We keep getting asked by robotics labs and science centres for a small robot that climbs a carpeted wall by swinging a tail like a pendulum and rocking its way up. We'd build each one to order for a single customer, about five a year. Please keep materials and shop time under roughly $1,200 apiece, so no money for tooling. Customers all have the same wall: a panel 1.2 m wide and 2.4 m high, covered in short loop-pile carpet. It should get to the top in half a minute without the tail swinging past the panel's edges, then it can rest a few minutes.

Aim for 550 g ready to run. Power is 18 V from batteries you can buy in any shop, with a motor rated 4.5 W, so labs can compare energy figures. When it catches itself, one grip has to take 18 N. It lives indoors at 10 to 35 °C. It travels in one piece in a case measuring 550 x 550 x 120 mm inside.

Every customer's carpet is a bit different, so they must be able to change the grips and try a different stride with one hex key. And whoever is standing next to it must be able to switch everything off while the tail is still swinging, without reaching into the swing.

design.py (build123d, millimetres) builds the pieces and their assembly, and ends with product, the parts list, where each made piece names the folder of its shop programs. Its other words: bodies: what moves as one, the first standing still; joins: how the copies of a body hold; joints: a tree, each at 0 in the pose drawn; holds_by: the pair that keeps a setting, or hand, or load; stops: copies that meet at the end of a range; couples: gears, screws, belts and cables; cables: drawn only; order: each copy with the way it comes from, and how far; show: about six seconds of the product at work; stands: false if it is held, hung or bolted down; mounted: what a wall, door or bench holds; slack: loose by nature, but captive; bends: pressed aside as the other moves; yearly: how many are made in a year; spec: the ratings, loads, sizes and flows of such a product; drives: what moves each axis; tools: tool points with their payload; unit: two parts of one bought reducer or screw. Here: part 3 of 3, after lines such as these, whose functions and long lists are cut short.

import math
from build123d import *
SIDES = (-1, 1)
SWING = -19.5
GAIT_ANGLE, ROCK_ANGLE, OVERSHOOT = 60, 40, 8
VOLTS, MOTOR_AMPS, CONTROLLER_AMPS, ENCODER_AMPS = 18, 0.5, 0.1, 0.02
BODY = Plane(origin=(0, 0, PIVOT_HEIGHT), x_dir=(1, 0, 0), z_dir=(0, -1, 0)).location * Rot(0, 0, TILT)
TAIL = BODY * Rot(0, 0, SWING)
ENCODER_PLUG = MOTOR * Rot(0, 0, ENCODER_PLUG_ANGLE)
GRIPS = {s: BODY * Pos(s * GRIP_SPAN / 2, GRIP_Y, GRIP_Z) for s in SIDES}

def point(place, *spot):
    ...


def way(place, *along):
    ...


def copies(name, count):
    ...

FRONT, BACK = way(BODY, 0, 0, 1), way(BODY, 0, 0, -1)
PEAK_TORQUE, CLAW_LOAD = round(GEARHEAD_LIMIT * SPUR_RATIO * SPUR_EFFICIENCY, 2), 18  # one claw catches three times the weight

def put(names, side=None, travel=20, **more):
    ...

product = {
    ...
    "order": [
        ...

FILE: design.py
        {"group": "electronics", "steps": [
            put("Control board-1"), put("Regulator-1", FRONT), put("Regulator heat sink-1", FRONT), put(["Bulk capacitor-1", "Capacitor seat-1"], FRONT),
            put(["H-bridge-1", "Supply socket-1", "Motor socket-1"], FRONT),
            put("Bridge heat sink-1", way(BODY, -1, 0, 0)), put("Heat sink screw-1", way(BODY, 1, 0, 0), 8)]},
        put("@electronics", FRONT, 80),
        put(copies("Board screw", 4), FRONT),
        *[put(c, FRONT, 30) for c in copies("Battery", 4)],
        put("Pack tape-1", in_place="wound"),
        put(copies("Battery snap", 4), way(TAIL, 0, 1, 0), 6),
        put([*copies("Fuse", 2), "Diode-1", "Splice-1"], FRONT), put(["Diode-2", "Splice-2"], FRONT),
        put("Tail socket-1", FRONT), put(["Tail plug-1", "Tail plug sleeve-1"], way(TAIL, 0, 1, 0), 10),
        put("Tail collar-1", FRONT), put("Collar strap-1", BACK), put(copies("Collar screw", 2), BACK),
        put(["Cable tape-1", "Plug tape-1", "Splice tape-1"], in_place="wound"),
        put(["Supply plug-1", "Supply plug sleeve-1"], way(BODY, 0, 1, 0)),
        put(["Motor plug-1", "Motor plug boot-1"], FRONT),
        put("Encoder plug-1", way(ENCODER_PLUG, 1, 0, 0), 8),
        put(copies("Carpet loop", 3), in_place="threaded"),  # the robot is hung on the wall by its claws
    ],
    # One climbing cycle: the tail swings right, the body turns about the right claw, and the left claw rises past the next loop and drops into it; then the tail swings left and the right claw rises
    "show": [
        {"move": {"tail": -GAIT_ANGLE - SWING}, "seconds": 0.8},
        {"move": {"tail": -SWING}, "seconds": 0.6},
        {"move": {"tail": GAIT_ANGLE - SWING, "right claw": -ROCK_ANGLE - OVERSHOOT}, "seconds": 1.4},
        {"move": {"tail": ROCK_ANGLE / 2 - SWING, "right claw": -ROCK_ANGLE}, "seconds": 0.5},
        {"move": {"tail": -GAIT_ANGLE - SWING, "left claw": ROCK_ANGLE + OVERSHOOT}, "seconds": 1.8},
        {"move": {"tail": 0, "left claw": ROCK_ANGLE}, "seconds": 0.9},
    ],
    "bends": [[loop, claw] for loop, claw in zip(copies("Carpet loop", 3), ("Left claw-1", "Right claw-1", "Left claw-1"))]
             + [[c, "Tail-1"] for c in copies("Stop buffer", 2)],
    "stands": False,
    "mounted": copies("Carpet loop", 3),
    "spec": {"grams": 550, "volts": VOLTS, "watts": 4.5, "loads": [
        {"joint": "tail", "newton_metres": PEAK_TORQUE},
        *[{"on": f"{name} claw-1", "newtons": CLAW_LOAD, "way": [0, 0, 1], "at": point(GRIPS[s], 0, 0, 0)} for s, name in zip(SIDES, ("Left", "Right"))]]},
}
